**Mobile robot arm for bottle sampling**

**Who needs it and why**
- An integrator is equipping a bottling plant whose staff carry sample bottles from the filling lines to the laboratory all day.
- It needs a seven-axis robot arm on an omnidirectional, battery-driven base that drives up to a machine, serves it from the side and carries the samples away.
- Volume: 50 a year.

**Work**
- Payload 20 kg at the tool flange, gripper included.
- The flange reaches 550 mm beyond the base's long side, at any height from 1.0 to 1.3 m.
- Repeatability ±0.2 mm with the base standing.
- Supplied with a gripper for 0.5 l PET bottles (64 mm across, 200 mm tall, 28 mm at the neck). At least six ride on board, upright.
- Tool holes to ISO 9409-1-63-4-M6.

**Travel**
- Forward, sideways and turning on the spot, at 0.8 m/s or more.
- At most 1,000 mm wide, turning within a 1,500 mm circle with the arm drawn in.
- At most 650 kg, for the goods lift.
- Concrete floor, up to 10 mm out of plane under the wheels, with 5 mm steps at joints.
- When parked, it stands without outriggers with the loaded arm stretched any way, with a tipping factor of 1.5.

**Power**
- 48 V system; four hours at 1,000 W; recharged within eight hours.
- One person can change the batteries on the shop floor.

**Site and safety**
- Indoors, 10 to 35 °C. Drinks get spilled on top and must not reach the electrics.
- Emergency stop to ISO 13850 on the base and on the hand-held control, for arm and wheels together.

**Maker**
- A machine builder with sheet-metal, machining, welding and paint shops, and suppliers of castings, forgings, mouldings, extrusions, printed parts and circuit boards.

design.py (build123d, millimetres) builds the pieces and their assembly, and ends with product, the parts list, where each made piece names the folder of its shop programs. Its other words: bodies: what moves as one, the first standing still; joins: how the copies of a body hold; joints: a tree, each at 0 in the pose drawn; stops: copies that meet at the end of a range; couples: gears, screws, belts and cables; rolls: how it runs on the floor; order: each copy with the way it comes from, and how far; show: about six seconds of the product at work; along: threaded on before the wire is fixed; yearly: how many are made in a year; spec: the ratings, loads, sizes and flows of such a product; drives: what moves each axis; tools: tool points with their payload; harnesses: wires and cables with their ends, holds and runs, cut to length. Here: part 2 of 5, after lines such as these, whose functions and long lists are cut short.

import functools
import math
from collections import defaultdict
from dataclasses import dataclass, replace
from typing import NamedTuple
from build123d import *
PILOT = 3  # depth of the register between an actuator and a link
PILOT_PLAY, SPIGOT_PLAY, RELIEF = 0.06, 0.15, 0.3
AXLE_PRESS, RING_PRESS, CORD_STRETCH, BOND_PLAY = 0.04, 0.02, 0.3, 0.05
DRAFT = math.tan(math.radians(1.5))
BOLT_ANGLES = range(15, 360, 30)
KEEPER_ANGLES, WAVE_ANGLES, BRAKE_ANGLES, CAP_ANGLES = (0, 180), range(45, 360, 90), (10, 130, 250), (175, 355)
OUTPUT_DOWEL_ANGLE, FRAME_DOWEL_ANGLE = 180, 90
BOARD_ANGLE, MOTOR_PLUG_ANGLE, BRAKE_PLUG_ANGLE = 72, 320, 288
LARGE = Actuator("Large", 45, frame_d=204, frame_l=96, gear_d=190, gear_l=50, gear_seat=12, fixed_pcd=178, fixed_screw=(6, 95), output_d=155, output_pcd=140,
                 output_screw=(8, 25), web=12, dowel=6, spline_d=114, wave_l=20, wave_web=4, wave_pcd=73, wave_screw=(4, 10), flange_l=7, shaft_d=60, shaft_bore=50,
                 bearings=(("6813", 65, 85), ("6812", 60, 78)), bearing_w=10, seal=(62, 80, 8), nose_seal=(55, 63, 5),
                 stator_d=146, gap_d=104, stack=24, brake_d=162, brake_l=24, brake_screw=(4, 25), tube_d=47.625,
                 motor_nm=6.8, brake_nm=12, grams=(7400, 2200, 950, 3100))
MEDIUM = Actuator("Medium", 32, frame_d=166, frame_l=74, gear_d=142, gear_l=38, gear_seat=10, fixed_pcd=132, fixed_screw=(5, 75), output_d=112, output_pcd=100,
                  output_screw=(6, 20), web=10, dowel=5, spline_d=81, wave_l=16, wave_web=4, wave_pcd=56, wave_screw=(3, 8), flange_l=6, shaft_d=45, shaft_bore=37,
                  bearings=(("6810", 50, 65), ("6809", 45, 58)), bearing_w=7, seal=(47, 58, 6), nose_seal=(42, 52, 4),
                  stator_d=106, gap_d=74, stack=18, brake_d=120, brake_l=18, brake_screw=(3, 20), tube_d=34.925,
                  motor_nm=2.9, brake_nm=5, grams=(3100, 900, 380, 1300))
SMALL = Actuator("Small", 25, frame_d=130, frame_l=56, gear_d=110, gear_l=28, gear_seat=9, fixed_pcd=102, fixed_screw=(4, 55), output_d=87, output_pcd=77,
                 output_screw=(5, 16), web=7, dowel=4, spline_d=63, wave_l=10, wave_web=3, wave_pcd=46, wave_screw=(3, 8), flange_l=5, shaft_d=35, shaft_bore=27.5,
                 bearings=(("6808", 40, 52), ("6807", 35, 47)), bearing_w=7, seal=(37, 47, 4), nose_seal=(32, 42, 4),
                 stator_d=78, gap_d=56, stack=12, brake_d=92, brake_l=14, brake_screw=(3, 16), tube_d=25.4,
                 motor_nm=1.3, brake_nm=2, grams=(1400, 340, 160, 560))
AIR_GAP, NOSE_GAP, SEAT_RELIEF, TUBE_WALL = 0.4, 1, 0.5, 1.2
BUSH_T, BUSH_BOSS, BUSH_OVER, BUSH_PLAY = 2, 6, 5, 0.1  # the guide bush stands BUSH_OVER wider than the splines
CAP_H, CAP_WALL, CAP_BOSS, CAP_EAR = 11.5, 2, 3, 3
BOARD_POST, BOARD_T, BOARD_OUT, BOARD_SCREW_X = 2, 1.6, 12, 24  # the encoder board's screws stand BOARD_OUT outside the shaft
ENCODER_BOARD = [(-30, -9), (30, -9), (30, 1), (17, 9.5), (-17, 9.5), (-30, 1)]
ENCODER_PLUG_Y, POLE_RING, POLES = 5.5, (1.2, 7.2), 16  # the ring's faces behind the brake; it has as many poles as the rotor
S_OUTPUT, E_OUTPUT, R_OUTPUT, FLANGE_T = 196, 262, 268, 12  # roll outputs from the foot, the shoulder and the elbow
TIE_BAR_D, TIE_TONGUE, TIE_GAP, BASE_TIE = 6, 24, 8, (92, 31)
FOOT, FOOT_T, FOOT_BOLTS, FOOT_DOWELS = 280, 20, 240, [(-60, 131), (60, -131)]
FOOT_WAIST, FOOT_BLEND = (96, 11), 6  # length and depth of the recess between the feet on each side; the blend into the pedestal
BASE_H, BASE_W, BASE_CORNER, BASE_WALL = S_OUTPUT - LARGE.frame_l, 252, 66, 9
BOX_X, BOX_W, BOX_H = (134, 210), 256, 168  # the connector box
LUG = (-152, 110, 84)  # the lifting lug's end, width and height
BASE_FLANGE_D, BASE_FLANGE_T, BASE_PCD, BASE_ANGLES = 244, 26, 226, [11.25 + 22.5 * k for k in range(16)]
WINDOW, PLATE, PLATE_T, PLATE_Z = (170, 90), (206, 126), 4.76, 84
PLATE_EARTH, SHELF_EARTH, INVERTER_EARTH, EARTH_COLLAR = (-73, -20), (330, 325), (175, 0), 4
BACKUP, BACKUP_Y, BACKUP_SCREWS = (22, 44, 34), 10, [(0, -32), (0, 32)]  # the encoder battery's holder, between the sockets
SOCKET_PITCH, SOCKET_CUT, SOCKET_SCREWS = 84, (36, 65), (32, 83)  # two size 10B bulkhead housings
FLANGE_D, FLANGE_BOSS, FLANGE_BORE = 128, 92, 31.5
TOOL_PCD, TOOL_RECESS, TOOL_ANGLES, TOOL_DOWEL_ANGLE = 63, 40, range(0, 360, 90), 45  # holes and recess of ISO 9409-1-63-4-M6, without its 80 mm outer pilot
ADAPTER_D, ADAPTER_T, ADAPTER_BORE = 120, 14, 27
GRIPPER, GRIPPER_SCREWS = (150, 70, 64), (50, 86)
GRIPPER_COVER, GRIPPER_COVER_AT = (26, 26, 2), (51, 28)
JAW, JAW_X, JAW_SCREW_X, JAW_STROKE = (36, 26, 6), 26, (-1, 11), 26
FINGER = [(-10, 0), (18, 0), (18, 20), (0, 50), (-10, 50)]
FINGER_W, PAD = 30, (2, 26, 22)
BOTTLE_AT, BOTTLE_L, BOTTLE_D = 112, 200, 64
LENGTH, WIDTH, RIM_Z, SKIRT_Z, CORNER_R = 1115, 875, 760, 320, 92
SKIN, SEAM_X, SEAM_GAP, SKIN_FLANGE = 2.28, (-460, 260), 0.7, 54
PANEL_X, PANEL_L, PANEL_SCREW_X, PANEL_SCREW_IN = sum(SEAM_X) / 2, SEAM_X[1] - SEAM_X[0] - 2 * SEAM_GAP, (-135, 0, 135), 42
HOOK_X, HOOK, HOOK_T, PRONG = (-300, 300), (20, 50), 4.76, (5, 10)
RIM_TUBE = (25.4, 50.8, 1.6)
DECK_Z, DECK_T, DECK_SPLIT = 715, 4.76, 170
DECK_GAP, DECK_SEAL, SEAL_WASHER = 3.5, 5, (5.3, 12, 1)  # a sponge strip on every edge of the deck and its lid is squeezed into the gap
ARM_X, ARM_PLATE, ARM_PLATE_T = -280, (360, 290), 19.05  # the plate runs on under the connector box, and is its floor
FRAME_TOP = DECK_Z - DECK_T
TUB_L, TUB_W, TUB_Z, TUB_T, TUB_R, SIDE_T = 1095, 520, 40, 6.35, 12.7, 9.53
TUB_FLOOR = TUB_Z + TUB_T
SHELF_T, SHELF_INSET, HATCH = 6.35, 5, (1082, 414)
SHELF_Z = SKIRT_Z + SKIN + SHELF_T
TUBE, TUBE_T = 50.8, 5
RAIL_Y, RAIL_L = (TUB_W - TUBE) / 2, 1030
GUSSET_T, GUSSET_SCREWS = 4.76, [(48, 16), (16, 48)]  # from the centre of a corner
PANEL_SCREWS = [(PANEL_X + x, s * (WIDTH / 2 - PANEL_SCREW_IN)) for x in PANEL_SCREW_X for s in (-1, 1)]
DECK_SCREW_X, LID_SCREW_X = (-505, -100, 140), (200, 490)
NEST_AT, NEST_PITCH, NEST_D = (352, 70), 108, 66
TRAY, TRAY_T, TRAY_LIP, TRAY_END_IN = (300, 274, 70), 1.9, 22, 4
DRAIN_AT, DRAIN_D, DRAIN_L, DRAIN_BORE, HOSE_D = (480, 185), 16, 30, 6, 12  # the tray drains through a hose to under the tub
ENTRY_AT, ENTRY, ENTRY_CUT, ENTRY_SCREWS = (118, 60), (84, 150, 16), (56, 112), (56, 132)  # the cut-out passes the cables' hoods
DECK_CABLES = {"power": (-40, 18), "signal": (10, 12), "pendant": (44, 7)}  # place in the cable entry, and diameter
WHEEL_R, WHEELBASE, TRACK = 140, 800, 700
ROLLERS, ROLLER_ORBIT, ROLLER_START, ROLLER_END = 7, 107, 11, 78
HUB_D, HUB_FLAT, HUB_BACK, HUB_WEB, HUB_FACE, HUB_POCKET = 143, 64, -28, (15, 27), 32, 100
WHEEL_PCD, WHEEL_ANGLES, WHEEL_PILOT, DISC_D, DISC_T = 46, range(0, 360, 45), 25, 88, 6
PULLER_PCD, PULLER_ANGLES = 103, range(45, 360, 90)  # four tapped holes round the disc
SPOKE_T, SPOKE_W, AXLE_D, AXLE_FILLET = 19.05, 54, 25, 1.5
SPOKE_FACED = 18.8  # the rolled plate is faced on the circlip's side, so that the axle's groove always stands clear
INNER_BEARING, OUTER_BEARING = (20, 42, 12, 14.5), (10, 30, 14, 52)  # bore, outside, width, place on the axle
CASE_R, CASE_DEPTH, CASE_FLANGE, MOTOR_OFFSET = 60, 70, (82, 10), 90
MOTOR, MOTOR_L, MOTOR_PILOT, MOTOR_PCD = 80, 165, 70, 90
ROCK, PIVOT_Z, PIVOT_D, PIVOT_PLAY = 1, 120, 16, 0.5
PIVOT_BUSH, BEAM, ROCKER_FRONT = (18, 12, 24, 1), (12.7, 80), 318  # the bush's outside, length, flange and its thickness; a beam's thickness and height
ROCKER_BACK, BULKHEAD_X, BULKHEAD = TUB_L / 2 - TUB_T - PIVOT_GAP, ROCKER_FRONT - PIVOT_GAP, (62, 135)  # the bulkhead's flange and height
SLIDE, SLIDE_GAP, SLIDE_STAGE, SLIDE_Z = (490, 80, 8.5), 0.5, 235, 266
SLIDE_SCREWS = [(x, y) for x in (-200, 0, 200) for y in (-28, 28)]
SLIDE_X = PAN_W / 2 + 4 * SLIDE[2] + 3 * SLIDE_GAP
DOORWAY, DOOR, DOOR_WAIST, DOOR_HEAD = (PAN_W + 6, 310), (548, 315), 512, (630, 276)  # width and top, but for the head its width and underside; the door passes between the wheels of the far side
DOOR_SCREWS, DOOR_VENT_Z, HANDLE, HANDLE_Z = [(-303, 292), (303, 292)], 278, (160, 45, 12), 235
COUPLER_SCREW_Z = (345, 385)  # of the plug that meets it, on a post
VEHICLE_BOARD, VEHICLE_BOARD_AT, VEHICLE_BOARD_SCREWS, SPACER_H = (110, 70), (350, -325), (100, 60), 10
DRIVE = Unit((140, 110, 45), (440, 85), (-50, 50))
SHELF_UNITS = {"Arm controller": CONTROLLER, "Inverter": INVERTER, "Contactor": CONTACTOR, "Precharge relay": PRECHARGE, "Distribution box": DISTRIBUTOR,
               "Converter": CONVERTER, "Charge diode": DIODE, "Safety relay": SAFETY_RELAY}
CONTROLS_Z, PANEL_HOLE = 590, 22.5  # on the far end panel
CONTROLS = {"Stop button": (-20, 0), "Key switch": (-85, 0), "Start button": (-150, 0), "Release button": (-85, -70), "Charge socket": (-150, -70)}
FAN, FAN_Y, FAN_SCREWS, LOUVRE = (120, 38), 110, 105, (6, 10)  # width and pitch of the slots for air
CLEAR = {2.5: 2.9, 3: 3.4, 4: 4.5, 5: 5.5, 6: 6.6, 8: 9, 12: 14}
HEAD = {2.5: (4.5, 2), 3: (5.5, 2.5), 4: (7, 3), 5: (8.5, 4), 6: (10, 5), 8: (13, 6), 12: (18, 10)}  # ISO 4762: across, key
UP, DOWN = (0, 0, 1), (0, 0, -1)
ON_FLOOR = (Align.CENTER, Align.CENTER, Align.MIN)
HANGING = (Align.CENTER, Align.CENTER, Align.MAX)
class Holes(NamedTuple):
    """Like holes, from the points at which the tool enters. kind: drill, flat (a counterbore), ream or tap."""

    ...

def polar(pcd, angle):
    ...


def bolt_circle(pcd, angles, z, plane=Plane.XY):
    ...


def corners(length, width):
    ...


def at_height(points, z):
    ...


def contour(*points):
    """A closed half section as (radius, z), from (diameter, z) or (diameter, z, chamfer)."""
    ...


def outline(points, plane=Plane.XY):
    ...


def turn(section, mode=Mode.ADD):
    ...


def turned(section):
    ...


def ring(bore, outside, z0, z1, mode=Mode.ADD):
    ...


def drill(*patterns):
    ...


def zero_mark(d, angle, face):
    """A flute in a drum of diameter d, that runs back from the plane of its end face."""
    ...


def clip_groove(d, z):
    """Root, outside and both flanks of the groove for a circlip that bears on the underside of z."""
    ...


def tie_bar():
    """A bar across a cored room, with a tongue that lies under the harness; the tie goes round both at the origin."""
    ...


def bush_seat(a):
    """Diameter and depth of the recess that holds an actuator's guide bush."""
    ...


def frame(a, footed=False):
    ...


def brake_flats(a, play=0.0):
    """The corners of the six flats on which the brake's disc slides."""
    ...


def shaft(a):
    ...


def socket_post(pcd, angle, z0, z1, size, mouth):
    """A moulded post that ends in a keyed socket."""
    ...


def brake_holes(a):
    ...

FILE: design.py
def brake(a):
    """Core, coil, springs, armature and side plate, round the room for the disc."""
    d = a.brake_screw[0]
    with BuildPart() as part:
        turn(contour((a.shaft_d + 6, -a.frame_l), (a.stator_d - 3, -a.frame_l), (a.stator_d - 3, 2 - a.frame_l), (a.stator_d - 0.1, 2 - a.frame_l, 0.5), (a.stator_d - 0.1, -a.frame_l),
                     (a.brake_d, -a.frame_l), (a.brake_d, -a.brake_back), (a.shaft_d + 6, -a.brake_back)))
        ring(a.shaft_d, a.plug_pcd - 15, -a.frame_l - 6, -a.frame_l - 2.5, Mode.SUBTRACT)
        with Locations(*brake_holes(a)[0].at):
            Cylinder(2.75, BOARD_POST, align=ON_FLOOR)
        socket_post(a.plug_pcd, BRAKE_PLUG_ANGLE, -a.brake_back, -a.brake_back - CAP_H, (6, 7.4), (4.7, 6, 4.7))
        drill(*brake_holes(a), Holes("motor leads", bolt_circle(a.plug_pcd, [MOTOR_PLUG_ANGLE], -a.brake_back), UP, 13, a.brake_l + 2),
              Holes("screws", bolt_circle(a.brake_pcd, BRAKE_ANGLES, -a.brake_back), UP, CLEAR[d], a.brake_l),
              Holes("counterbores", bolt_circle(a.brake_pcd, BRAKE_ANGLES, -a.brake_back), UP, HEAD[d][0] + 2, d + 1))
    return part.part


def brake_disc(a):
    bore, hub, d, z = a.shaft_d - 2, a.shaft_d + 4, a.plug_pcd - 17, -a.frame_l - 2.5
    with BuildPart() as part:
        turn(contour((0, z), (hub, z), (hub, z - 0.3), (d, z - 0.3), (d, z - 3.2), (hub, z - 3.2), (hub, -a.brake_back - 0.6), (0, -a.brake_back - 0.6)))
        with BuildSketch(Plane.XY.offset(z)):
            Circle(bore / 2)
            Polygon(*brake_flats(a, PILOT_PLAY), align=None, mode=Mode.INTERSECT)
        extrude(amount=-a.brake_l, mode=Mode.SUBTRACT)
    return part.part


def pole_ring(a):
    bore, d, (front, back) = a.shaft_d - 3, a.shaft_d + 5, (-a.brake_back - v for v in POLE_RING)
    return turned(contour((bore, front, 0.3), (d, front), (d, back), (bore, back)))


def cap(a):
    """The encoder cap, from the brake's back face, with a window for each plug; it stands clear round the guard tube's free end, and keeps it off the shaft."""
    screws = bolt_circle(a.brake_d - 11, CAP_ANGLES, -CAP_H)
    lip, bore, boss = a.tube_d - 7, a.tube_d + 1.2, a.tube_d + 7
    with BuildPart() as part:
        turn(contour((a.brake_d, 0), (a.brake_d, -CAP_H, 1), (boss, -CAP_H), (boss, -CAP_H - CAP_BOSS), (lip, -CAP_H - CAP_BOSS, 0.6), (lip, -CAP_H - 1, 0.6), (bore, -CAP_H - 1),
                     (bore, CAP_WALL - CAP_H, 0.5), (a.brake_d - 2 * CAP_WALL, CAP_WALL - CAP_H), (a.brake_d - 2 * CAP_WALL, 0)))
        with Locations(*screws):
            Cylinder(5, CAP_H, align=ON_FLOOR)
        drill(Holes("screws", screws, UP, 3.6, CAP_H), Holes("counterbores", screws, UP, 6.6, CAP_H - CAP_EAR),
              Holes("plugs", bolt_circle(a.plug_pcd, (MOTOR_PLUG_ANGLE, BRAKE_PLUG_ANGLE), -CAP_H), UP, 14, CAP_WALL))
        with Locations(Rot(0, 0, BOARD_ANGLE) * Pos(a.shaft_d / 2 + BOARD_OUT + ENCODER_PLUG_Y, 0, -CAP_H)):
            Box(10, 16, CAP_WALL, align=ON_FLOOR, mode=Mode.SUBTRACT)
    return part.part


def tube_section(a):
    bore, front, back = a.tube_d - 2 * TUBE_WALL, BUSH_BOSS - 1.5, -a.brake_back - CAP_H - 0.5
    return contour((bore, front, 0.5), (a.tube_d, front, 0.3), (a.tube_d, back, 0.3), (bore, back, 0.5))


def bush_section(a):
    """It turns with the output and closes the reducer's grease room: its hub holds the seal on the shaft's nose, and its boss the guard tube."""
    (_, seat, width), d, bore, boss, lip = a.nose_seal, a.spline_d + BUSH_OVER, a.tube_d + 2 * BOND_PLAY, a.tube_d + 4.5, a.tube_d - 2 * TUBE_WALL - 0.6
    return contour((lip, BUSH_BOSS, 0.8), (boss, BUSH_BOSS, 0.5), (boss, BUSH_T), (d, BUSH_T, 0.4), (d, 0), (seat + 5, 0), (seat + 5, -width - 0.3), (seat, -width - 0.3, 0.4),
                   (seat, 0), (bore, 0, 0.4), (bore, BUSH_BOSS - 1.5), (lip, BUSH_BOSS - 1.5))


def make_encoder_board():
    with BuildPart() as part:
        extrude(outline(ENCODER_BOARD), BOARD_T)
        drill(Holes("screws", [(s * BOARD_SCREW_X, 0, 0) for s in (-1, 1)], UP, 2.7, BOARD_T))
    return part.part


def make_base_frame():
    return frame(LARGE, footed=True)


def make_large_frame():
    return frame(LARGE)


def make_large_shaft():
    return shaft(LARGE)


def make_large_encoder_cap():
    return cap(LARGE)


def make_large_guide_bush():
    return turned(bush_section(LARGE))


def make_large_guard_tube():
    return turned(tube_section(LARGE))


def make_medium_frame():
    return frame(MEDIUM)


def make_medium_shaft():
    return shaft(MEDIUM)


def make_medium_encoder_cap():
    return cap(MEDIUM)


def make_medium_guide_bush():
    return turned(bush_section(MEDIUM))


def make_medium_guard_tube():
    return turned(tube_section(MEDIUM))


def make_small_frame():
    return frame(SMALL)


def make_small_shaft():
    return shaft(SMALL)


def make_small_encoder_cap():
    return cap(SMALL)


def make_small_guide_bush():
    return turned(bush_section(SMALL))


def make_small_guard_tube():
    return turned(tube_section(SMALL))


# ================================================================ arm base, flange and gripper
PLATE_SCREWS = [(x * (PLATE[0] / 2 - 8), y * (PLATE[1] / 2 - 8)) for x in (-1, 0, 1) for y in (-1, 1)]
PLATE_PLANE = Plane((BOX_X[1], 0, PLATE_Z), (0, 1, 0), (1, 0, 0))


def base_body(stock=0):
    """The foot plate, the pedestal of the first actuator, a lifting lug and the connector box."""
    near, far = BOX_X

    def block(middle, length, width, corner, height, blend=0):
        with BuildPart() as solid:
            with BuildSketch(Plane.XY.offset(-stock)):
                with Locations((middle, 0)):
                    RectangleRounded(length + 2 * DRAFT * stock, width + 2 * DRAFT * stock, corner)
            extrude(amount=height + stock, taper=1.5)
            if blend:
                fillet(solid.edges().group_by(Axis.Z)[-1], blend)
        return solid.part

    with BuildPart() as part:
        add([block(0, FOOT, FOOT, 10, FOOT_T, 3), block(0, BASE_W, BASE_W, BASE_CORNER, BASE_H + PILOT + stock)])
        fillet(part.faces().filter_by(Plane.XY).sort_by(Axis.Z)[1].inner_wires()[0].edges(), FOOT_BLEND)
        with BuildSketch(Plane.XY.offset(-stock)):
            with GridLocations(0, FOOT, 1, 2):
                RectangleRounded(FOOT_WAIST[0] - 2 * DRAFT * stock, 2 * (FOOT_WAIST[1] - DRAFT * stock), 8)
        extrude(amount=FOOT_T + FOOT_BLEND + stock, taper=-1.5, mode=Mode.SUBTRACT)
        add([block(LUG[0] + 30, 60, LUG[1], 12, LUG[2], 6), block(near - 10, 60, 170, 10, BASE_H - 4, 4), block((near + far) / 2 + 2.8, far - near + 5.6, BOX_W, 16, BOX_H, 7)])
        if not stock:
            split(bisect_by=PLATE_PLANE, keep=Keep.BOTTOM)
    return part.part


def base_room(below=0):
    near, far = BOX_X
    with BuildPart() as part:
        for middle, length, width, corner, height in ((0, BASE_W - 3 * BASE_WALL, BASE_W - 3 * BASE_WALL, BASE_CORNER - BASE_WALL, BASE_H - 24), (near - 10, 70, 146, 8, BASE_H - 26),
                                                      ((near + far) / 2, far - near - 24, BOX_W - 3 * BASE_WALL, 8, BOX_H - BASE_WALL)):
            with BuildSketch(Plane.XY.offset(-below)):
                with Locations((middle, 0)):
                    RectangleRounded(length, width, corner)
            extrude(amount=height + below)
        with Locations(Pos(BASE_TIE[0], 0, BASE_TIE[1]) * Rot(90, 0, 0)):
            add(tie_bar(), mode=Mode.SUBTRACT)
    return part.part


def base_holes():
    feet = corners(FOOT_BOLTS, FOOT_BOLTS)
    return {"foot": [Holes("foot screws", at_height(feet, 0), UP, CLEAR[12], FOOT_T), Holes("dowels", at_height(FOOT_DOWELS, 0), UP, 8.2, 12, "flat")],
            "top": [Holes("spot faces", at_height(feet, FOOT_T), DOWN, 24, 2, "flat"), Holes("frame screws", bolt_circle(BASE_PCD, BASE_ANGLES, BASE_H + PILOT), DOWN, 8, 15, "tap", True),
                    Holes("dowel", bolt_circle(LARGE.fixed_pcd, [FRAME_DOWEL_ANGLE], BASE_H - 0.5), DOWN, LARGE.dowel, LARGE.dowel + 0.5, "ream", True)],
            "box": [Holes("plate screws", [tuple(PLATE_PLANE.from_local_coords(p)) for p in PLATE_SCREWS], (-1, 0, 0), 4, 12, "tap")]}


def make_arm_base():
    with BuildPart() as part:
        add(base_body())
        add(base_room(), mode=Mode.SUBTRACT)
        register, bore, top = LARGE.spigot_d, LARGE.brake_d + 8, BASE_H + PILOT
        turn(contour((0, top), (register + 1, top), (register, top - 0.5), (register, BASE_H - 0.5), (bore, BASE_H - 0.5), (bore, 50), (0, 50)), Mode.SUBTRACT)
        with BuildSketch(PLATE_PLANE):
            RectangleRounded(*WINDOW, 12)
        extrude(amount=-14, mode=Mode.SUBTRACT)
        for patterns in base_holes().values():
            drill(*patterns)
    return part.part


def socket_screws():
    return [(s * SOCKET_PITCH / 2 + x, y) for s in (-1, 1) for x, y in corners(*SOCKET_SCREWS)]


def plate_holes():
    places = [*socket_screws(), *[(x, BACKUP_Y + y) for x, y in BACKUP_SCREWS], PLATE_EARTH]
    return [Holes("screws and earth stud", at_height(places, PLATE_T), DOWN, 4, PLATE_T, "tap")]


def connector_plate_flat():
    with BuildSketch() as flat:
        RectangleRounded(*PLATE, 8)
        with GridLocations(SOCKET_PITCH, 0, 2, 1):
            RectangleRounded(*SOCKET_CUT, 3, mode=Mode.SUBTRACT)
        with Locations((0, BACKUP_Y)):
            RectangleRounded(BACKUP[0] + 1, BACKUP[1] + 1, 3, mode=Mode.SUBTRACT)
        with Locations(*PLATE_SCREWS):
            Circle(2.4, mode=Mode.SUBTRACT)
    return flat.sketch


def plate(flat, thickness, holes=()):
    with BuildPart() as part:
        extrude(flat, thickness)
        drill(*holes)
    return part.part


def make_connector_plate():
    return plate(connector_plate_flat(), PLATE_T, plate_holes())


def make_bulkhead_socket():
    with BuildPart() as part:
        with BuildSketch():
            RectangleRounded(43, 93, 4)
            with GridLocations(*SOCKET_SCREWS, 2, 2):
                Circle(CLEAR[4] / 2, mode=Mode.SUBTRACT)
        extrude(amount=4)
        Box(42, 73, 22, align=ON_FLOOR)
        Box(34, 62, 8, align=HANGING)
    return part.part


def make_encoder_battery():
    """Two bays under screw caps: the new cell goes into the empty one before the old cell comes out."""
    width, length, depth = BACKUP
    with BuildPart() as part:
        with BuildSketch():
            RectangleRounded(width + 8, length + 32, 4)
            with Locations(*BACKUP_SCREWS):
                Circle(CLEAR[4] / 2, mode=Mode.SUBTRACT)
        extrude(amount=4)
        with BuildSketch():
            RectangleRounded(width, length, 3)
        extrude(amount=-depth)
        with GridLocations(0, length / 2, 1, 2):
            Cylinder(10, 26, align=ON_FLOOR)
        with Locations((0, 0, 26)):
            Box(2, length, 2, align=HANGING, mode=Mode.SUBTRACT)
        with Locations(Pos(0, 0, -depth) * Rot(0, 0, 90)):
            Box(*(v + 0.4 for v in PLUGS["JST PHD 16"]), align=ON_FLOOR, mode=Mode.SUBTRACT)
    return part.part


def flange_section():
    recess, depth = bush_seat(SMALL)
    return contour((FLANGE_BORE, depth, 0.5), (recess, depth), (recess, 0, 0.3), (SMALL.output_d, 0), (SMALL.output_d, -PILOT, 0.5), (FLANGE_D, -PILOT, 0.5), (FLANGE_D, FLANGE_T - 4, 2), (FLANGE_BOSS, FLANGE_T - 4),
                   (FLANGE_BOSS, FLANGE_T, 0.5), (TOOL_RECESS, FLANGE_T, 0.5), (TOOL_RECESS, FLANGE_T - 6), (FLANGE_BORE, FLANGE_T - 6, 0.5))


FLANGE_BOLT_ANGLES = [a for a in BOLT_ANGLES if a % 90 != TOOL_DOWEL_ANGLE]
FLANGE_MARK = (FLANGE_D, 0, Plane((0, 0, -PILOT), (1, 0, 0), DOWN))


def flange_holes():
    seats = bolt_circle(SMALL.output_pcd, FLANGE_BOLT_ANGLES, FLANGE_T)
    return ([Holes("output screws", seats, DOWN, CLEAR[5], FLANGE_T), Holes("counterbores", seats, DOWN, 9.5, 5.5, "flat"),
             Holes("tool screws", bolt_circle(TOOL_PCD, TOOL_ANGLES, FLANGE_T), DOWN, 6, FLANGE_T, "tap"),
             Holes("tool dowel", bolt_circle(TOOL_PCD, [TOOL_DOWEL_ANGLE], FLANGE_T), DOWN, 6, 7, "ream", True)],
            [Holes("dowel", bolt_circle(SMALL.output_pcd, [OUTPUT_DOWEL_ANGLE], 0), UP, SMALL.dowel, SMALL.dowel + 1, "ream", True)])


def make_tool_flange():
    with BuildPart() as part:
        turn(flange_section())
        zero_mark(*FLANGE_MARK)
        for patterns in flange_holes():
            drill(*patterns)
    return part.part


def adapter_section():
    spigot = TOOL_RECESS - PILOT_PLAY
    return contour((ADAPTER_BORE, -4, 1), (spigot, -4, 0.5), (spigot, 0), (ADAPTER_D, 0, 1), (ADAPTER_D, ADAPTER_T, 1), (TOOL_RECESS, ADAPTER_T, 0.5), (TOOL_RECESS, ADAPTER_T - 4), (ADAPTER_BORE, ADAPTER_T - 4, 1))


def adapter_holes():
    seats = bolt_circle(TOOL_PCD, TOOL_ANGLES, ADAPTER_T)
    return [Holes("tool screws", seats, DOWN, CLEAR[6], ADAPTER_T), Holes("counterbores", seats, DOWN, 11, 7, "flat"),
            Holes("tool dowel", bolt_circle(TOOL_PCD, [TOOL_DOWEL_ANGLE], ADAPTER_T), DOWN, 6.2, ADAPTER_T),
            Holes("gripper screws", at_height(corners(*GRIPPER_SCREWS), ADAPTER_T), DOWN, 6, ADAPTER_T, "tap")]


def make_gripper_adapter():
    with BuildPart() as part:
        turn(adapter_section())
        drill(*adapter_holes())
    return part.part


def tee(play):
    """The section of a jaw's guide, under the gripper's top face."""
    half = [(9 + play, 0), (9 + play, play - 6), (14 + play, play - 6), (14 + play, -13 - play)]
    return outline(half + [(-y, z) for y, z in reversed(half)], Plane.YZ)


def make_gripper_body():
    length, width, height = GRIPPER
    with BuildPart() as part:
        Box(*GRIPPER, align=ON_FLOOR)
        chamfer(part.edges().filter_by(Axis.Y).group_by(Axis.Z)[0], 14)
        fillet(part.edges().filter_by(Axis.Z), 8)
        with BuildSketch():
            RectangleRounded(GRIPPER_SCREWS[0] + 16, GRIPPER_SCREWS[1] + 16, 8)
            with GridLocations(*GRIPPER_SCREWS, 2, 2):
                Circle(CLEAR[6] / 2, mode=Mode.SUBTRACT)
        extrude(amount=6)
        Cylinder((TOOL_RECESS - PILOT_PLAY) / 2, 3, align=HANGING)
        with Locations((0, 0, -3)):
            Box(7.1, 7.1, 6.2, align=ON_FLOOR, mode=Mode.SUBTRACT)
        extrude(Pos(0, 0, height) * tee(0.03), JAW_X + JAW[0] / 2 + JAW_STROKE, both=True, mode=Mode.SUBTRACT)
    return part.part


def make_gripper_cover():
    width, length, thickness = GRIPPER_COVER
    with BuildPart() as part:
        with BuildSketch():
            RectangleRounded(width, length, 3)
        extrude(amount=thickness)
        with GridLocations(width - 8, length - 8, 2, 2):
            Cylinder(2.25, thickness + 1.2, align=ON_FLOOR)
    return part.part


def jaw_holes():
    return [Holes("finger screws", [(x, 0, JAW[2]) for x in JAW_SCREW_X], DOWN, 5, 12, "tap")]


def make_gripper_jaw():
    with BuildPart() as part:
        extrude(tee(0), JAW[0] / 2, both=True)
        Box(JAW[0], 18, 1, align=ON_FLOOR)
        with Locations((0, 0, 1)):
            Box(JAW[0], JAW[1], JAW[2] - 1, align=ON_FLOOR)
        with Locations((-JAW[0] / 2, 4, -10)):  # its rack runs on through the other jaw
            Box(JAW_STROKE + 12, 7, 5, align=(Align.MAX, Align.CENTER, Align.CENTER))
        with Locations((0, -4, -10)):
            Box(JAW[0], 8.2, 6.2, mode=Mode.SUBTRACT)
        drill(*jaw_holes())
    return part.part


def finger_holes():
    top = [(x, 0, FINGER[-1][1]) for x in JAW_SCREW_X]
    return [Holes("counterbores", top, DOWN, 9.525, FINGER[-1][1] - 8, "flat"), Holes("screws", [(x, 0, 8) for x in JAW_SCREW_X], DOWN, CLEAR[5], 8)]


def make_finger():
    with BuildPart() as part:
        extrude(outline(FINGER, Plane.XZ), FINGER_W / 2, both=True)
        drill(*finger_holes())
    return part.part


def finger_pad_flat():
    with BuildSketch() as flat:
        RectangleRounded(PAD[2], PAD[1], 3)
    return flat.sketch


def make_finger_pad():
    return plate(finger_pad_flat(), PAD[0])


def make_bottle():
    cap_r, r = JAW_X + FINGER[0][0] - PAD[0] + 0.2, BOTTLE_D / 2
    with BuildPart() as part:
        for wall, mode in ((0, Mode.ADD), (0.6, Mode.SUBTRACT)):
            with BuildSketch(Plane.XZ):
                with BuildLine():
                    FilletPolyline((cap_r - wall, wall), (cap_r - wall, 34), (r - wall, 78), (r - wall, BOTTLE_L - wall), (0, BOTTLE_L - wall), radius=10 - wall)
                    Polyline((0, BOTTLE_L - wall), (0, wall), (cap_r - wall, wall))
                make_face()
            revolve(axis=Axis.Z, mode=mode)
    return part.part


# ================================================================ chassis
TUB_TOP, SIDE_Y = SHELF_Z - SHELF_T, TUB_W / 2 - SIDE_T
CASE_SCREWS = [(s * x, z) for x, z in ((50, -50), (71, MOTOR_OFFSET / 2), (50, MOTOR_OFFSET + 50)) for s in (-1, 1)]
QUARTERS = [(x, y) for x in (-1, 1) for y in (-1, 1)]


def unit_screws(u, sx=1, sy=1):
    return [(sx * u.at[0] + x, sy * u.at[1] + y) for x, y in u.screws]


def tub_profile(inset):
    half = TUB_L / 2 - inset
    with BuildSketch() as sketch:
        with Locations((0, TUB_Z + inset)):
            Rectangle(2 * half, TUB_TOP - TUB_Z - inset, align=(Align.CENTER, Align.MIN))
        fillet(sketch.vertices().group_by(Axis.Y)[0], TUB_R + TUB_T - inset)
    return sketch.sketch


def tub_holes():
    return [Holes("drive screws", at_height([p for q in QUARTERS for p in unit_screws(DRIVE, *q)], TUB_FLOOR), DOWN, 5, TUB_T, "tap")]


def pivot_hole(x):
    """Tub and bulkhead are drilled in line once they are welded."""
    return [Holes("pivot", [(x, 0, PIVOT_Z)], (-1, 0, 0), 12.2, TUB_T)]


def make_tub():
    with BuildPart() as part:
        with BuildSketch(Plane.XZ):
            add(tub_profile(0))
            add(tub_profile(TUB_T), mode=Mode.SUBTRACT)
        extrude(amount=SIDE_Y, both=True)
        drill(*tub_holes(), *pivot_hole(TUB_L / 2), Holes("drain", [(*DRAIN_AT, TUB_Z)], UP, DRAIN_D + 0.5, TUB_T))
    return part.part


def gearbox_opening(sx):
    with Locations((sx * WHEELBASE / 2, WHEEL_R + MOTOR_OFFSET / 2)):
        SlotCenterToCenter(MOTOR_OFFSET, 2 * CASE_R + 1, rotation=90, mode=Mode.SUBTRACT)


def gearbox_holes(sx):
    return [Holes("gearbox screws", [(sx * WHEELBASE / 2 + x, WHEEL_R + z, SIDE_T) for x, z in CASE_SCREWS], DOWN, 8, SIDE_T, "tap")]


def side_plate_flat(doorway=False):
    with BuildSketch() as flat:
        add(tub_profile(0))
        split(bisect_by=Plane.YZ.offset(BULKHEAD_X), keep=Keep.BOTTOM)
        gearbox_opening(-1)
        if doorway:
            RectangleRounded(*DOORWAY, 10, align=(Align.CENTER, Align.MIN), mode=Mode.SUBTRACT)
            with Locations((0, SLIDE_Z)):
                RectangleRounded(2 * (SLIDE_X - SLIDE[2] + 3), 2 * (DOORWAY[1] - SLIDE_Z), 5, mode=Mode.SUBTRACT)
    return flat.sketch


def door_frame_holes():
    return [*gearbox_holes(-1), Holes("door screws", at_height(DOOR_SCREWS, SIDE_T), DOWN, 8, SIDE_T, "tap")]


def make_side_plate():
    return plate(side_plate_flat(), SIDE_T, gearbox_holes(-1))


def make_door_frame():
    return plate(side_plate_flat(doorway=True), SIDE_T, door_frame_holes())


def angle_section(plane, foot, height, thickness, radius):
    """A sheet that is bent square, with its outer corner at the plane's origin."""
    with BuildSketch(plane) as section:
        Polygon((0, 0), (foot, 0), (foot, thickness), (thickness, thickness), (thickness, height), (0, height), align=None)
        fillet(section.vertices().sort_by_distance((0, 0))[1], radius)
        fillet(section.vertices().sort_by_distance((0, 0))[0], radius + thickness)
    return section.sketch


def make_bulkhead():
    with BuildPart() as part:
        extrude(angle_section(Plane((BULKHEAD_X, 0, TUB_FLOOR + BULKHEAD[1]), (-1, 0, 0), (0, -1, 0)), *BULKHEAD, TUB_T, TUB_R), SIDE_Y, both=True)
        drill(*pivot_hole(BULKHEAD_X))
    return part.part


def slide_rail_flat():
    with BuildSketch() as flat:
        Rectangle(2 * SIDE_Y, SLIDE[1])
        with Locations(*SLIDE_SCREWS):
            Circle(CLEAR[6] / 2, mode=Mode.SUBTRACT)
    return flat.sketch


def make_slide_rail():
    return plate(slide_rail_flat(), TUB_T)


def rocker_cheek_flat():
    """It carries a rear gearbox in line with the side plate. Its top meets the shelf at the end of the travel, and the gaps round it let air in and water out."""
    tilt = math.radians(ROCK)
    rise = TUB_W / 2 * math.sin(tilt)
    bottom, top = TUB_FLOOR + rise + 1, PIVOT_Z + (TUB_TOP - PIVOT_Z - rise) / math.cos(tilt)
    with BuildSketch() as flat:
        with Locations((ROCKER_FRONT, bottom)):
            Rectangle(ROCKER_BACK - ROCKER_FRONT, top - bottom, align=Align.MIN)
        fillet(flat.vertices().sort_by_distance((ROCKER_BACK, bottom))[0], TUB_R)
        gearbox_opening(1)
    return flat.sketch


def make_rocker_cheek():
    return plate(rocker_cheek_flat(), SIDE_T, gearbox_holes(1))


BEAM_HOLES = [Holes("pivot bush", [(0, 0, BEAM[0])], DOWN, PIVOT_BUSH[0], BEAM[0], "ream")]


def rocker_beam_flat():
    with BuildSketch() as flat:
        Rectangle(2 * SIDE_Y, BEAM[1])
    return flat.sketch


def make_rocker_beam():
    return plate(rocker_beam_flat(), BEAM[0], BEAM_HOLES)


def make_pivot_bush():
    outside, length, flange, t = PIVOT_BUSH
    return turned(contour((PIVOT_D, -t), (flange, -t), (flange, 0), (outside, 0), (outside, length - t, 0.3), (PIVOT_D, length - t, 0.3)))


PIVOT_SHOULDER, PIVOT_THREAD = 16, 18


def make_pivot_screw():
    """ISO 7379; its shoulder's end is z = 0."""
    d, top = PIVOT_D - 0.04, PIVOT_SHOULDER + 11
    with BuildPart() as part:
        turn(contour((0, -PIVOT_THREAD), (12, -PIVOT_THREAD, 0.6), (12, 0), (d, 0, 0.3), (d, PIVOT_SHOULDER), (24, PIVOT_SHOULDER), (24, top, 1), (0, top)))
        with BuildSketch(Plane.XY.offset(top)):
            RegularPolygon(4, 6, major_radius=False)
        extrude(amount=-6, mode=Mode.SUBTRACT)
    return part.part


def shelf_flat():
    with BuildSketch() as flat:
        RectangleRounded(LENGTH - 2 * SHELF_INSET, WIDTH - 2 * SHELF_INSET, CORNER_R - SHELF_INSET)
        RectangleRounded(*HATCH, 25, mode=Mode.SUBTRACT)
    return flat.sketch


def spacer_places():
    return [(VEHICLE_BOARD_AT[0] + x, VEHICLE_BOARD_AT[1] + y) for x, y in corners(*VEHICLE_BOARD_SCREWS)]


def gusset_screws():
    return [p for x, y in GUSSET_SCREWS for p in corners(LENGTH + 2 * (x - CORNER_R), WIDTH + 2 * (y - CORNER_R))]


def shelf_holes():
    return [Holes("shell screws", at_height(PANEL_SCREWS + gusset_screws(), SHELF_T), DOWN, 5, SHELF_T, "tap"),
            Holes("unit screws", at_height([p for u in SHELF_UNITS.values() for p in unit_screws(u)], SHELF_T), DOWN, 5, SHELF_T, "tap"),
            Holes("earth stud", [(*SHELF_EARTH, SHELF_T)], DOWN, 4, SHELF_T, "tap"),
            Holes("board spacers", at_height(spacer_places(), SHELF_T), DOWN, 3, SHELF_T, "tap")]


def make_shelf():
    return plate(shelf_flat(), SHELF_T, shelf_holes())


POST_L, CROSS_L = FRAME_TOP - TUBE - SHELF_Z, 2 * RAIL_Y - TUBE
VENT = [Holes("vent", [(0, 0, TUBE / 2)], DOWN, 5, TUBE_T)]
PLUG_POST_HOLES = [Holes("plug screws", [(SHELF_Z + POST_L / 2 - z, TUBE / 2, 0) for z in COUPLER_SCREW_Z], (0, -1, 0), 5, TUBE_T, "tap")]
RAIL_HOLES = [Holes("deck screws", [(x, 0, TUBE / 2) for x in DECK_SCREW_X + LID_SCREW_X], DOWN, 5, TUBE_T, "tap")]


def square_tube(length, holes):
    with BuildPart() as part:
        with BuildSketch(Plane.YZ):
            RectangleRounded(TUBE, TUBE, 2 * TUBE_T)
            RectangleRounded(TUBE - 2 * TUBE_T, TUBE - 2 * TUBE_T, TUBE_T, mode=Mode.SUBTRACT)
        extrude(amount=length / 2, both=True)
        drill(*holes)
    return part.part


def make_post():
    return square_tube(POST_L, VENT)

def make_plug_post():
    return square_tube(POST_L, PLUG_POST_HOLES)


def make_cross_rail():
    return square_tube(CROSS_L, VENT)


def make_side_rail():
    return square_tube(RAIL_L, RAIL_HOLES)


def arm_plate_flat(grow=0):
    with BuildSketch() as flat:
        with Locations(((ARM_PLATE[0] - ARM_PLATE[1]) / 2, 0)):
            RectangleRounded(ARM_PLATE[0] + 2 * grow, ARM_PLATE[1] + 2 * grow, 12 + grow)
    return flat.sketch


def arm_plate_holes():
    return [Holes("foot screws", at_height(corners(FOOT_BOLTS, FOOT_BOLTS), ARM_PLATE_T), DOWN, 12, ARM_PLATE_T, "tap"),
            Holes("dowels", at_height(FOOT_DOWELS, ARM_PLATE_T), DOWN, 8, 11, "ream", True)]


def make_arm_plate():
    return plate(arm_plate_flat(), ARM_PLATE_T, arm_plate_holes())


# ================================================================ shell and deck
SKIN_H, SKIN_BEND = RIM_Z - SKIRT_Z, 2.5
RIM_IN = SKIN + RIM_TUBE[0] / 2  # the rim tube's centre line from the outside
DECK_IN = SKIN + RIM_TUBE[0] + DECK_GAP


def rim_holes():
    """In the underside, for the prongs of the side panels."""
    return [Holes("prongs", [(abs(PANEL_X + x), s * (WIDTH / 2 - RIM_IN), -RIM_TUBE[1] / 2) for x in HOOK_X for s in (-1, 1)], UP, 8, RIM_TUBE[2])]


def make_rim_half():
    x, y, (w, h, wall) = LENGTH / 2 - RIM_IN, WIDTH / 2 - RIM_IN, RIM_TUBE
    with BuildPart() as part:
        with BuildLine():
            FilletPolyline((0, -y), (x, -y), (x, y), (0, y), radius=CORNER_R - RIM_IN)
        with BuildSketch(Plane.YZ):
            with Locations((-y, 0)):
                RectangleRounded(w, h, 2 * wall)
                RectangleRounded(w - 2 * wall, h - 2 * wall, wall, mode=Mode.SUBTRACT)
        sweep()
        drill(*rim_holes())
    return part.part


def make_side_panel():
    """Its outer face is y = 0, and its flange lies on z = 0."""
    with BuildPart() as part:
        extrude(angle_section(Plane.YZ, SKIN_FLANGE, SKIN_H, SKIN, SKIN_BEND), PANEL_L / 2, both=True)
        drill(Holes("screws", [(x, PANEL_SCREW_IN, 0) for x in PANEL_SCREW_X], UP, 7, SKIN))
    return part.part


def panel_hook_flat():
    """Its edge x = 0 is welded to a side panel, and y = 0 is the rim's underside."""
    (width, height), (prong, reach), middle, shoulder = HOOK, PRONG, RIM_TUBE[0] / 2, -1.5
    left, right = middle - prong / 2, middle + prong / 2
    return outline([(0, -height), (left, -height), (width, -width), (width, shoulder), (right, shoulder), (right, reach - 3), (right - 1, reach), (left + 1, reach), (left, reach - 3), (left, shoulder), (0, shoulder)])


def make_panel_hook():
    return plate(panel_hook_flat(), HOOK_T)


def gusset_flat():
    with BuildSketch() as flat:
        Circle(CORNER_R - SKIN)
        Rectangle(CORNER_R, CORNER_R, align=Align.MIN, mode=Mode.INTERSECT)
        with Locations(*GUSSET_SCREWS):
            Circle(3.5, mode=Mode.SUBTRACT)
    return flat.sketch


def make_gusset():
    return plate(gusset_flat(), GUSSET_T)


def control_openings():
    """The five controls and the fan's grille, as seen from outside, from the middle of the panel's foot."""
    (width, pitch), z, r = LOUVRE, CONTROLS_Z - SKIRT_Z, FAN[0] / 2 - 3
    with BuildSketch() as openings:
        with Locations(*[(y, z + v) for y, v in CONTROLS.values()]):
            Circle(PANEL_HOLE / 2)
        with Locations(*[(FAN_Y + u, z + v) for u, v in corners(FAN_SCREWS, FAN_SCREWS)]):
            Circle(2.4)
        for v in range(-5 * pitch, 6 * pitch, pitch):
            with Locations((FAN_Y, z + v)):
                SlotOverall(round(2 * math.sqrt(r * r - v * v)), width)
    return openings.sketch


def end_panel(seam, openings=None):
    with BuildPart() as part:
        with BuildSketch():
            RectangleRounded(LENGTH, WIDTH, CORNER_R)
            RectangleRounded(LENGTH - 2 * SKIN, WIDTH - 2 * SKIN, CORNER_R - SKIN, mode=Mode.SUBTRACT)
            split(bisect_by=Plane.YZ.offset(seam))
        extrude(amount=SKIN_H)
        if openings:
            extrude(Plane.YZ.offset(LENGTH / 2) * openings, -SKIN, mode=Mode.SUBTRACT)
    return part.part


def make_end_panel():
    return end_panel(-SEAM_X[0])


def make_control_panel():
    return end_panel(SEAM_X[1], control_openings())


def deck_outline(keep, grow=0, past_split=0):
    with BuildSketch() as flat:
        RectangleRounded(LENGTH + 2 * (grow - DECK_IN), WIDTH + 2 * (grow - DECK_IN), CORNER_R + grow - DECK_IN)
        split(bisect_by=Plane.YZ.offset(DECK_SPLIT + (DECK_GAP / 2 - past_split) * (1 if keep == Keep.TOP else -1)), keep=keep)
        if keep == Keep.BOTTOM:
            with Locations((ARM_X, 0)):
                add(arm_plate_flat(DECK_GAP - grow), mode=Mode.SUBTRACT)
    return flat.sketch


def deck_screws(screw_x):
    return [(x, s * RAIL_Y) for x in screw_x for s in (-1, 1)]


def deck_part(keep, screw_x):
    with BuildSketch() as flat:
        add(deck_outline(keep))
        with Locations(*deck_screws(screw_x)):
            Circle(3.25, mode=Mode.SUBTRACT)
    return flat.sketch


def deck_holes():
    return [Holes("cable entry screws", [(ENTRY_AT[0] + x, ENTRY_AT[1] + y, DECK_T) for x, y in corners(*ENTRY_SCREWS)], DOWN, 4, DECK_T, "tap")]


def deck_flat():
    with BuildSketch() as flat:
        add(deck_part(Keep.BOTTOM, DECK_SCREW_X))
        with Locations(ENTRY_AT):
            RectangleRounded(*ENTRY_CUT, 6, mode=Mode.SUBTRACT)
    return flat.sketch


def make_deck():
    return plate(deck_flat(), DECK_T, deck_holes())


def edge_seal(keep):
    """The lid's strip goes all round, and so seals the joint between lid and deck too."""
    with BuildSketch() as flat:
        add(deck_outline(keep, DECK_SEAL, DECK_SEAL if keep == Keep.TOP else 0))
        add(deck_outline(keep), mode=Mode.SUBTRACT)
        with Locations((ARM_X, 0)):
            add(arm_plate_flat(DECK_SEAL), mode=Mode.SUBTRACT)
    return plate(flat.sketch, DECK_T)


def make_arm_plate_seal():
    with BuildSketch() as flat:
        add(arm_plate_flat(DECK_GAP))
        add(arm_plate_flat(DECK_GAP - DECK_SEAL), mode=Mode.SUBTRACT)
    return plate(flat.sketch, DECK_T)


def make_cable_entry():
    width, length, height = ENTRY
    with BuildPart() as part:
        with BuildSketch():
            RectangleRounded(width, length, 8)
            with GridLocations(*ENTRY_SCREWS, 2, 2):
                Circle(CLEAR[4] / 2, mode=Mode.SUBTRACT)
            for y, d in DECK_CABLES.values():
                with Locations((0, y)):
                    Circle(d / 2, mode=Mode.SUBTRACT)
        extrude(amount=height)
        with Locations((0, 0, height)):
            Box(42, ENTRY_CUT[1], 2, align=HANGING, mode=Mode.SUBTRACT)
    return part.part


def make_drain_fitting():
    """Its thin flange lies on z = 0; the hose is pushed in from below."""
    return turned(contour((DRAIN_BORE, 1), (24, 1, 0.6), (24, 0), (DRAIN_D, 0), (DRAIN_D, -14), (DRAIN_D - 2, -14), (DRAIN_D - 2, -DRAIN_L), (DRAIN_BORE, -DRAIN_L)))


TRAY_DRAIN = (DRAIN_AT[0] - NEST_AT[0], DRAIN_AT[1] - NEST_AT[1])
TRAY_SCREWS = corners(TRAY[0] + TRAY_LIP + 4, TRAY[1] - 60)


def lid_holes():
    return [Holes("tray screws", [(NEST_AT[0] + x, NEST_AT[1] + y, DECK_T) for x, y in TRAY_SCREWS], DOWN, 4, DECK_T, "tap")]


def deck_lid_flat():
    with BuildSketch() as flat:
        add(deck_part(Keep.TOP, LID_SCREW_X))
        with Locations(NEST_AT):
            Circle(NEST_D / 2, mode=Mode.SUBTRACT)
            with PolarLocations(NEST_PITCH, 6):
                Circle(NEST_D / 2, mode=Mode.SUBTRACT)
    return flat.sketch


def make_deck_lid():
    return plate(deck_lid_flat(), DECK_T, lid_holes())


def make_bottle_tray():
    """A hat section under the lid's holes, on which the bottles stand"""
    half, depth, lip, t = TRAY[0] / 2, TRAY[2], TRAY[0] / 2 + TRAY_LIP, TRAY_T
    with BuildPart() as part:
        with BuildSketch(Plane.XZ) as section:
            Polygon((0, -depth), (half, -depth), (half, -t), (lip, -t), (lip, 0), (half - t, 0), (half - t, t - depth), (0, t - depth), align=None)
            for corner, radius in (((half, -t), SKIN_BEND), ((half - t, t - depth), SKIN_BEND), ((half, -depth), SKIN_BEND + t), ((half - t, 0), SKIN_BEND + t)):
                fillet(section.vertices().sort_by_distance(corner)[0], radius)
        extrude(amount=TRAY[1] / 2, both=True)
        mirror(about=Plane.YZ)
        drill(Holes("screws", at_height(TRAY_SCREWS, 0), DOWN, 5.5, t), Holes("drain", [(*TRAY_DRAIN, -depth)], UP, DRAIN_D + 0.5, t))
    return part.part


def tray_end_flat():
    """It closes an end of the tray, with a TIG seam all along; y = 0 is the lid's underside."""
    with BuildSketch() as flat:
        Rectangle(TRAY[0] - 2 * TRAY_T, TRAY[2] - TRAY_T, align=(Align.CENTER, Align.MAX))
        fillet(flat.vertices().group_by(Axis.Y)[0], SKIN_BEND)
    return flat.sketch


def make_tray_end():
    return plate(tray_end_flat(), TRAY_T)


# ================================================================ wheels
def hub_section():
    return contour((HUB_POCKET, HUB_BACK, 1), (HUB_D, HUB_BACK), (HUB_D, HUB_FACE, 3), (DISC_D + 0.4, HUB_FACE, 0.5), (DISC_D + 0.4, HUB_WEB[1]), (WHEEL_PILOT, HUB_WEB[1]),
                   (WHEEL_PILOT, HUB_WEB[0], 0.5), (HUB_POCKET, HUB_WEB[0], 2))


def hub_holes():
    return [Holes("wheel screws", bolt_circle(WHEEL_PCD, WHEEL_ANGLES, HUB_WEB[0]), UP, CLEAR[8], HUB_WEB[1] - HUB_WEB[0])]


PULLER_HOLES = [Holes("puller", bolt_circle(PULLER_PCD, PULLER_ANGLES, HUB_FACE), DOWN, 8, 10, "tap", True)]


def hub_flats():
    return [polar(2 * HUB_FLAT / math.cos(math.pi / ROLLERS), (n + 0.5) * 360 / ROLLERS) for n in range(ROLLERS)]


def make_wheel_hub():
    with BuildPart() as part:
        turn(hub_section())
        with BuildSketch(Plane.XY.offset(HUB_BACK)):
            Circle(HUB_D)
            Polygon(*hub_flats(), align=None, mode=Mode.SUBTRACT)
        extrude(amount=-2 * HUB_BACK, mode=Mode.SUBTRACT)
        drill(*hub_holes(), *PULLER_HOLES)
    return part.part


def disc_section():
    return contour((10, 0), (DISC_D, 0, 0.6), (DISC_D, DISC_T, 1), (10, DISC_T))


def disc_holes():
    return [Holes("wheel screws", bolt_circle(WHEEL_PCD, WHEEL_ANGLES, DISC_T), DOWN, CLEAR[8], DISC_T)]


def make_hub_disc():
    with BuildPart() as part:
        turn(disc_section())
        drill(*disc_holes())
    return part.part


def spoke_flat(hole=AXLE_D):
    with BuildSketch() as flat:
        Circle(SPOKE_W / 2)
        Rectangle(ROLLER_ORBIT - HUB_FLAT, SPOKE_W, align=(Align.MAX, Align.CENTER))
        Circle(hole / 2, mode=Mode.SUBTRACT)
    return flat.sketch


def make_spoke():
    return plate(spoke_flat(), SPOKE_FACED)


AXLE_END, AXLE_THREAD = ROLLER_END, OUTER_BEARING[3] + OUTER_BEARING[2] - 2.5
AXLE_SEATS = (AXLE_D + AXLE_PRESS, INNER_BEARING[0] - 0.01, OUTER_BEARING[0] - 0.01)
AXLE_STEP = INNER_BEARING[3] - AXLE_FILLET


def axle_section(stock=0):
    """The middle is pressed into the spoke, between a collar and a circlip; each end carries two bearings and a nut. With stock, before its seats are ground."""
    (seat, big, small), (_, _, width, first), second, collar = [d + stock for d in AXLE_SEATS], INNER_BEARING, OUTER_BEARING[3], AXLE_D + 2.8
    half = [(big, AXLE_STEP), (big, first + width - stock), (AXLE_SEATS[1] - 1, first + width + 1), (OUTER_BEARING[0] + 4.5, second), (small, second), (small, AXLE_THREAD, 0.4 + stock / 2),
            (8, AXLE_THREAD), (8, AXLE_END, 0.8), (0, AXLE_END)]
    return contour(*[(d, -z, *c) for d, z, *c in reversed(half)], (seat, -AXLE_STEP, 0.6 + stock / 2), (seat, SPOKE_T / 2), (collar, SPOKE_T / 2), (collar, AXLE_STEP, 1), *half)


def make_roller_axle():
    with BuildPart() as part:
        turn(axle_section())
        fillet([e for e in part.edges().filter_by(GeomType.CIRCLE) if abs(e.arc_center.Z) < INNER_BEARING[3] and e.radius < INNER_BEARING[0] / 2], AXLE_FILLET)
        ring(*clip_groove(AXLE_D, -SPOKE_T / 2), Mode.SUBTRACT)
    return part.part


CORE_D = (53, 46, 34)  # at the wide end, before the outer bearing and at the tip
CORE_KEYS = [(43, CORE_D[0], 31, 35), (41, CORE_D[0], 40, 44)]  # root, outside and flanks of the grooves that lock the tread


def core_skin():
    return [(CORE_D[0], ROLLER_START), (CORE_D[1], CORE_KEYS[1][3]), (CORE_D[2], ROLLER_END)]


def core_section():
    _, big, width, first = INNER_BEARING
    _, small, _, second = OUTER_BEARING
    return contour((big - RING_PRESS, ROLLER_START, 0.5), *core_skin(), (small - RING_PRESS, ROLLER_END, 0.5), (small - RING_PRESS, second), (22, second), (22, first + width + 5),
                   (big - 5, first + width + 1), (big - 5, first + width), (big - RING_PRESS, first + width))


def keyed_core(section):
    with BuildPart() as part:
        turn(section)
        for key in CORE_KEYS:
            ring(*key, Mode.SUBTRACT)
    return part.part


def make_roller_core():
    return keyed_core(core_section())


def roller_radius(s):
    """The radius, s from the roller's middle, that keeps the wheel round."""
    u = 0
    for _ in range(20):
        u += (s * math.sqrt(2) - ROLLER_ORBIT * math.tan(u) - WHEEL_R * math.sin(u)) / (ROLLER_ORBIT + WHEEL_R)
    return math.sqrt(1 + math.tan(u) ** 2 / 2) * (WHEEL_R * math.cos(u) - ROLLER_ORBIT)


def make_roller_tread():
    crown = [(roller_radius(s), s) for s in (ROLLER_START, (ROLLER_START + ROLLER_END) / 2, ROLLER_END)]
    with BuildPart() as part:
        with BuildSketch(Plane.XZ):
            with BuildLine():
                ThreePointArc(*crown)
                Polyline(crown[0], (0, ROLLER_START), (0, ROLLER_END), crown[-1])
            make_face()
        revolve(axis=Axis.Z)
        add(keyed_core(contour((0, ROLLER_START), *core_skin(), (0, ROLLER_END))), mode=Mode.SUBTRACT)
    return part.part


# The wheel drives are drawn from the side plate's outer face, z outward and y up
AXLE_FACE = (TRACK - TUB_W) / 2 + HUB_WEB[0]
MOTOR_SCREWS = [(x, MOTOR_OFFSET + y, z) for x, y, z in bolt_circle(MOTOR_PCD, range(45, 360, 90), -CASE_DEPTH)]
CASE_HOLES = [Holes("motor screws", MOTOR_SCREWS, UP, 6, 14, "tap")]
OUTPUT_HOLES = [Holes("wheel screws", bolt_circle(WHEEL_PCD, WHEEL_ANGLES, AXLE_FACE), DOWN, 8, 15, "tap")]


def gearbox_shaft_outline(play):
    """The axle with its bull gear, between two taper-roller bearings."""
    return [(0, 8 - CASE_DEPTH - play), (40 + play, 8 - CASE_DEPTH - play), (40 + play, -42 - play), (104 + 40 * play, -42 - play), (104 + 40 * play, play - 18), (50 + play, play - 18), (50 + play, AXLE_FACE - 20)]


def make_gearbox_case():
    with BuildPart() as part:
        for r, height in ((CASE_R, -CASE_DEPTH), CASE_FLANGE):
            with BuildSketch():
                with Locations((0, MOTOR_OFFSET / 2)):
                    SlotCenterToCenter(MOTOR_OFFSET, 2 * r, rotation=90)
            extrude(amount=height)
        Cone(48, 42, AXLE_FACE - 22, align=ON_FLOOR)
        turn(contour(*gearbox_shaft_outline(0.05), (0, AXLE_FACE - 20)), Mode.SUBTRACT)
        middle = [(0, MOTOR_OFFSET, -CASE_DEPTH)]
        drill(*CASE_HOLES, Holes("flange screws", at_height(CASE_SCREWS, 0), UP, CLEAR[8], CASE_FLANGE[1]), Holes("motor pilot", middle, UP, MOTOR_PILOT + 0.05, 4), Holes("input", middle, UP, 30.05, 60))
        with Locations((0, MOTOR_OFFSET, -42.05)):
            Cylinder(39, 24.1, align=ON_FLOOR, mode=Mode.SUBTRACT)
    return part.part


def make_gearbox_axle():
    with BuildPart() as part:
        turn(contour(*gearbox_shaft_outline(0), (72, AXLE_FACE - 20), (72, AXLE_FACE, 1), (WHEEL_PILOT - 0.05, AXLE_FACE), (WHEEL_PILOT - 0.05, AXLE_FACE + 9, 1), (0, AXLE_FACE + 9)))
        drill(*OUTPUT_HOLES)
    return part.part


def make_gearbox_input():
    with BuildPart() as part:
        turn(contour((19.02, 6 - CASE_DEPTH, 0.5), (30, 6 - CASE_DEPTH), (30, -42), (75, -42), (75, -18), (30, -18), (30, -11), (0, -11), (0, -35), (19.02, -35)))
        with Locations((9.5, 0, -35)):
            Box(5.6, 6.02, 30, align=HANGING, mode=Mode.SUBTRACT)
    return part.part


def make_wheel_motor():
    with BuildPart() as part:
        with BuildSketch():
            RectangleRounded(MOTOR, MOTOR, 6)
        extrude(amount=-8)
        with BuildSketch() as body:
            Rectangle(MOTOR, MOTOR)
            chamfer(body.vertices(), 25)
        extrude(amount=30 - MOTOR_L)
        Cylinder(36, MOTOR_L, align=HANGING)
        Cylinder(MOTOR_PILOT / 2, 3, align=ON_FLOOR)
        turn(contour((0, 3), (19.07, 3), (19.07, -19.95), (45, -19.95), (45, -90.05), (19.07, -90.05), (19.07, -141), (0, -141)), Mode.SUBTRACT)
        drill(Holes("screws", bolt_circle(MOTOR_PCD, range(45, 360, 90), 0), DOWN, CLEAR[6], 8))
    return part.part


def make_wheel_motor_rotor():
    with BuildPart() as part:
        turn(contour((0, 35), (19, 35, 1), (19, -20), (44, -20), (44, -90), (19, -90), (19, -140), (0, -140)))
        with Locations((9, 0, 8)):
            Box(6, 6, 25, align=ON_FLOOR)  # key DIN 6885 6 x 6 x 25
    return part.part


# ================================================================ bought electrics
TERMINAL, STUD_H = (122, 50), 8
CONTACTOR_STUDS, DISTRIBUTOR_STUDS = [(-22, -8), (22, -8)], [(-81, 27), (-81, 0), (-81, -27)]
PLUGS = {"XT60": (15.5, 8.2, 8), "MR60": (20.5, 8.2, 8), "SB175": (54, 25, 22), "Powerpole 4": (31.6, 7.9, 8), "Mini-Fit 2x2": (9.6, 9.6, 9), "JST PHD 16": (17.8, 5, 4.5),
         "pluggable 3.81 16": (61.8, 11, 6), **{f"Micro-Fit 2x{n}": (3 * n + 0.9, 6.9, 6) for n in (1, 2, 3, 4, 6)}}
DISTRIBUTOR_SOCKETS = {"front": ("Powerpole 4", -45, 18), "rear": ("Powerpole 4", -2, 18), "inverter": ("SB175", 60, 18), "charge": ("XT60", 5, -22), "converter": ("Micro-Fit 2x1", 82, -22),
                       "precharge": ("Micro-Fit 2x1", -40, -24), "sense": ("Micro-Fit 2x2", 50, -26)}
DRIVE_SOCKETS = {"supply": ("XT60", 52, -30), "bus": ("Micro-Fit 2x3", 52, 30), "bus on": ("Micro-Fit 2x3", 52, 5), "motor": ("MR60", 10, 30), "feedback": ("Micro-Fit 2x4", 10, -30)}
CONVERTER_SOCKETS = {"in": ("Micro-Fit 2x1", -32, -22), "out": ("Micro-Fit 2x2", 32, -15)}
CONTACTOR_SOCKETS = {"coil": ("Micro-Fit 2x2", 0, 19)}
PRECHARGE_SOCKETS = {"coil": ("Micro-Fit 2x2", -22, 0), "bus": ("Micro-Fit 2x1", 22, 0)}
DIODE_SOCKETS = {"out": ("XT60", -36, 0), "live": ("Micro-Fit 2x1", 5, 0), "in": ("XT60", 36, 0)}
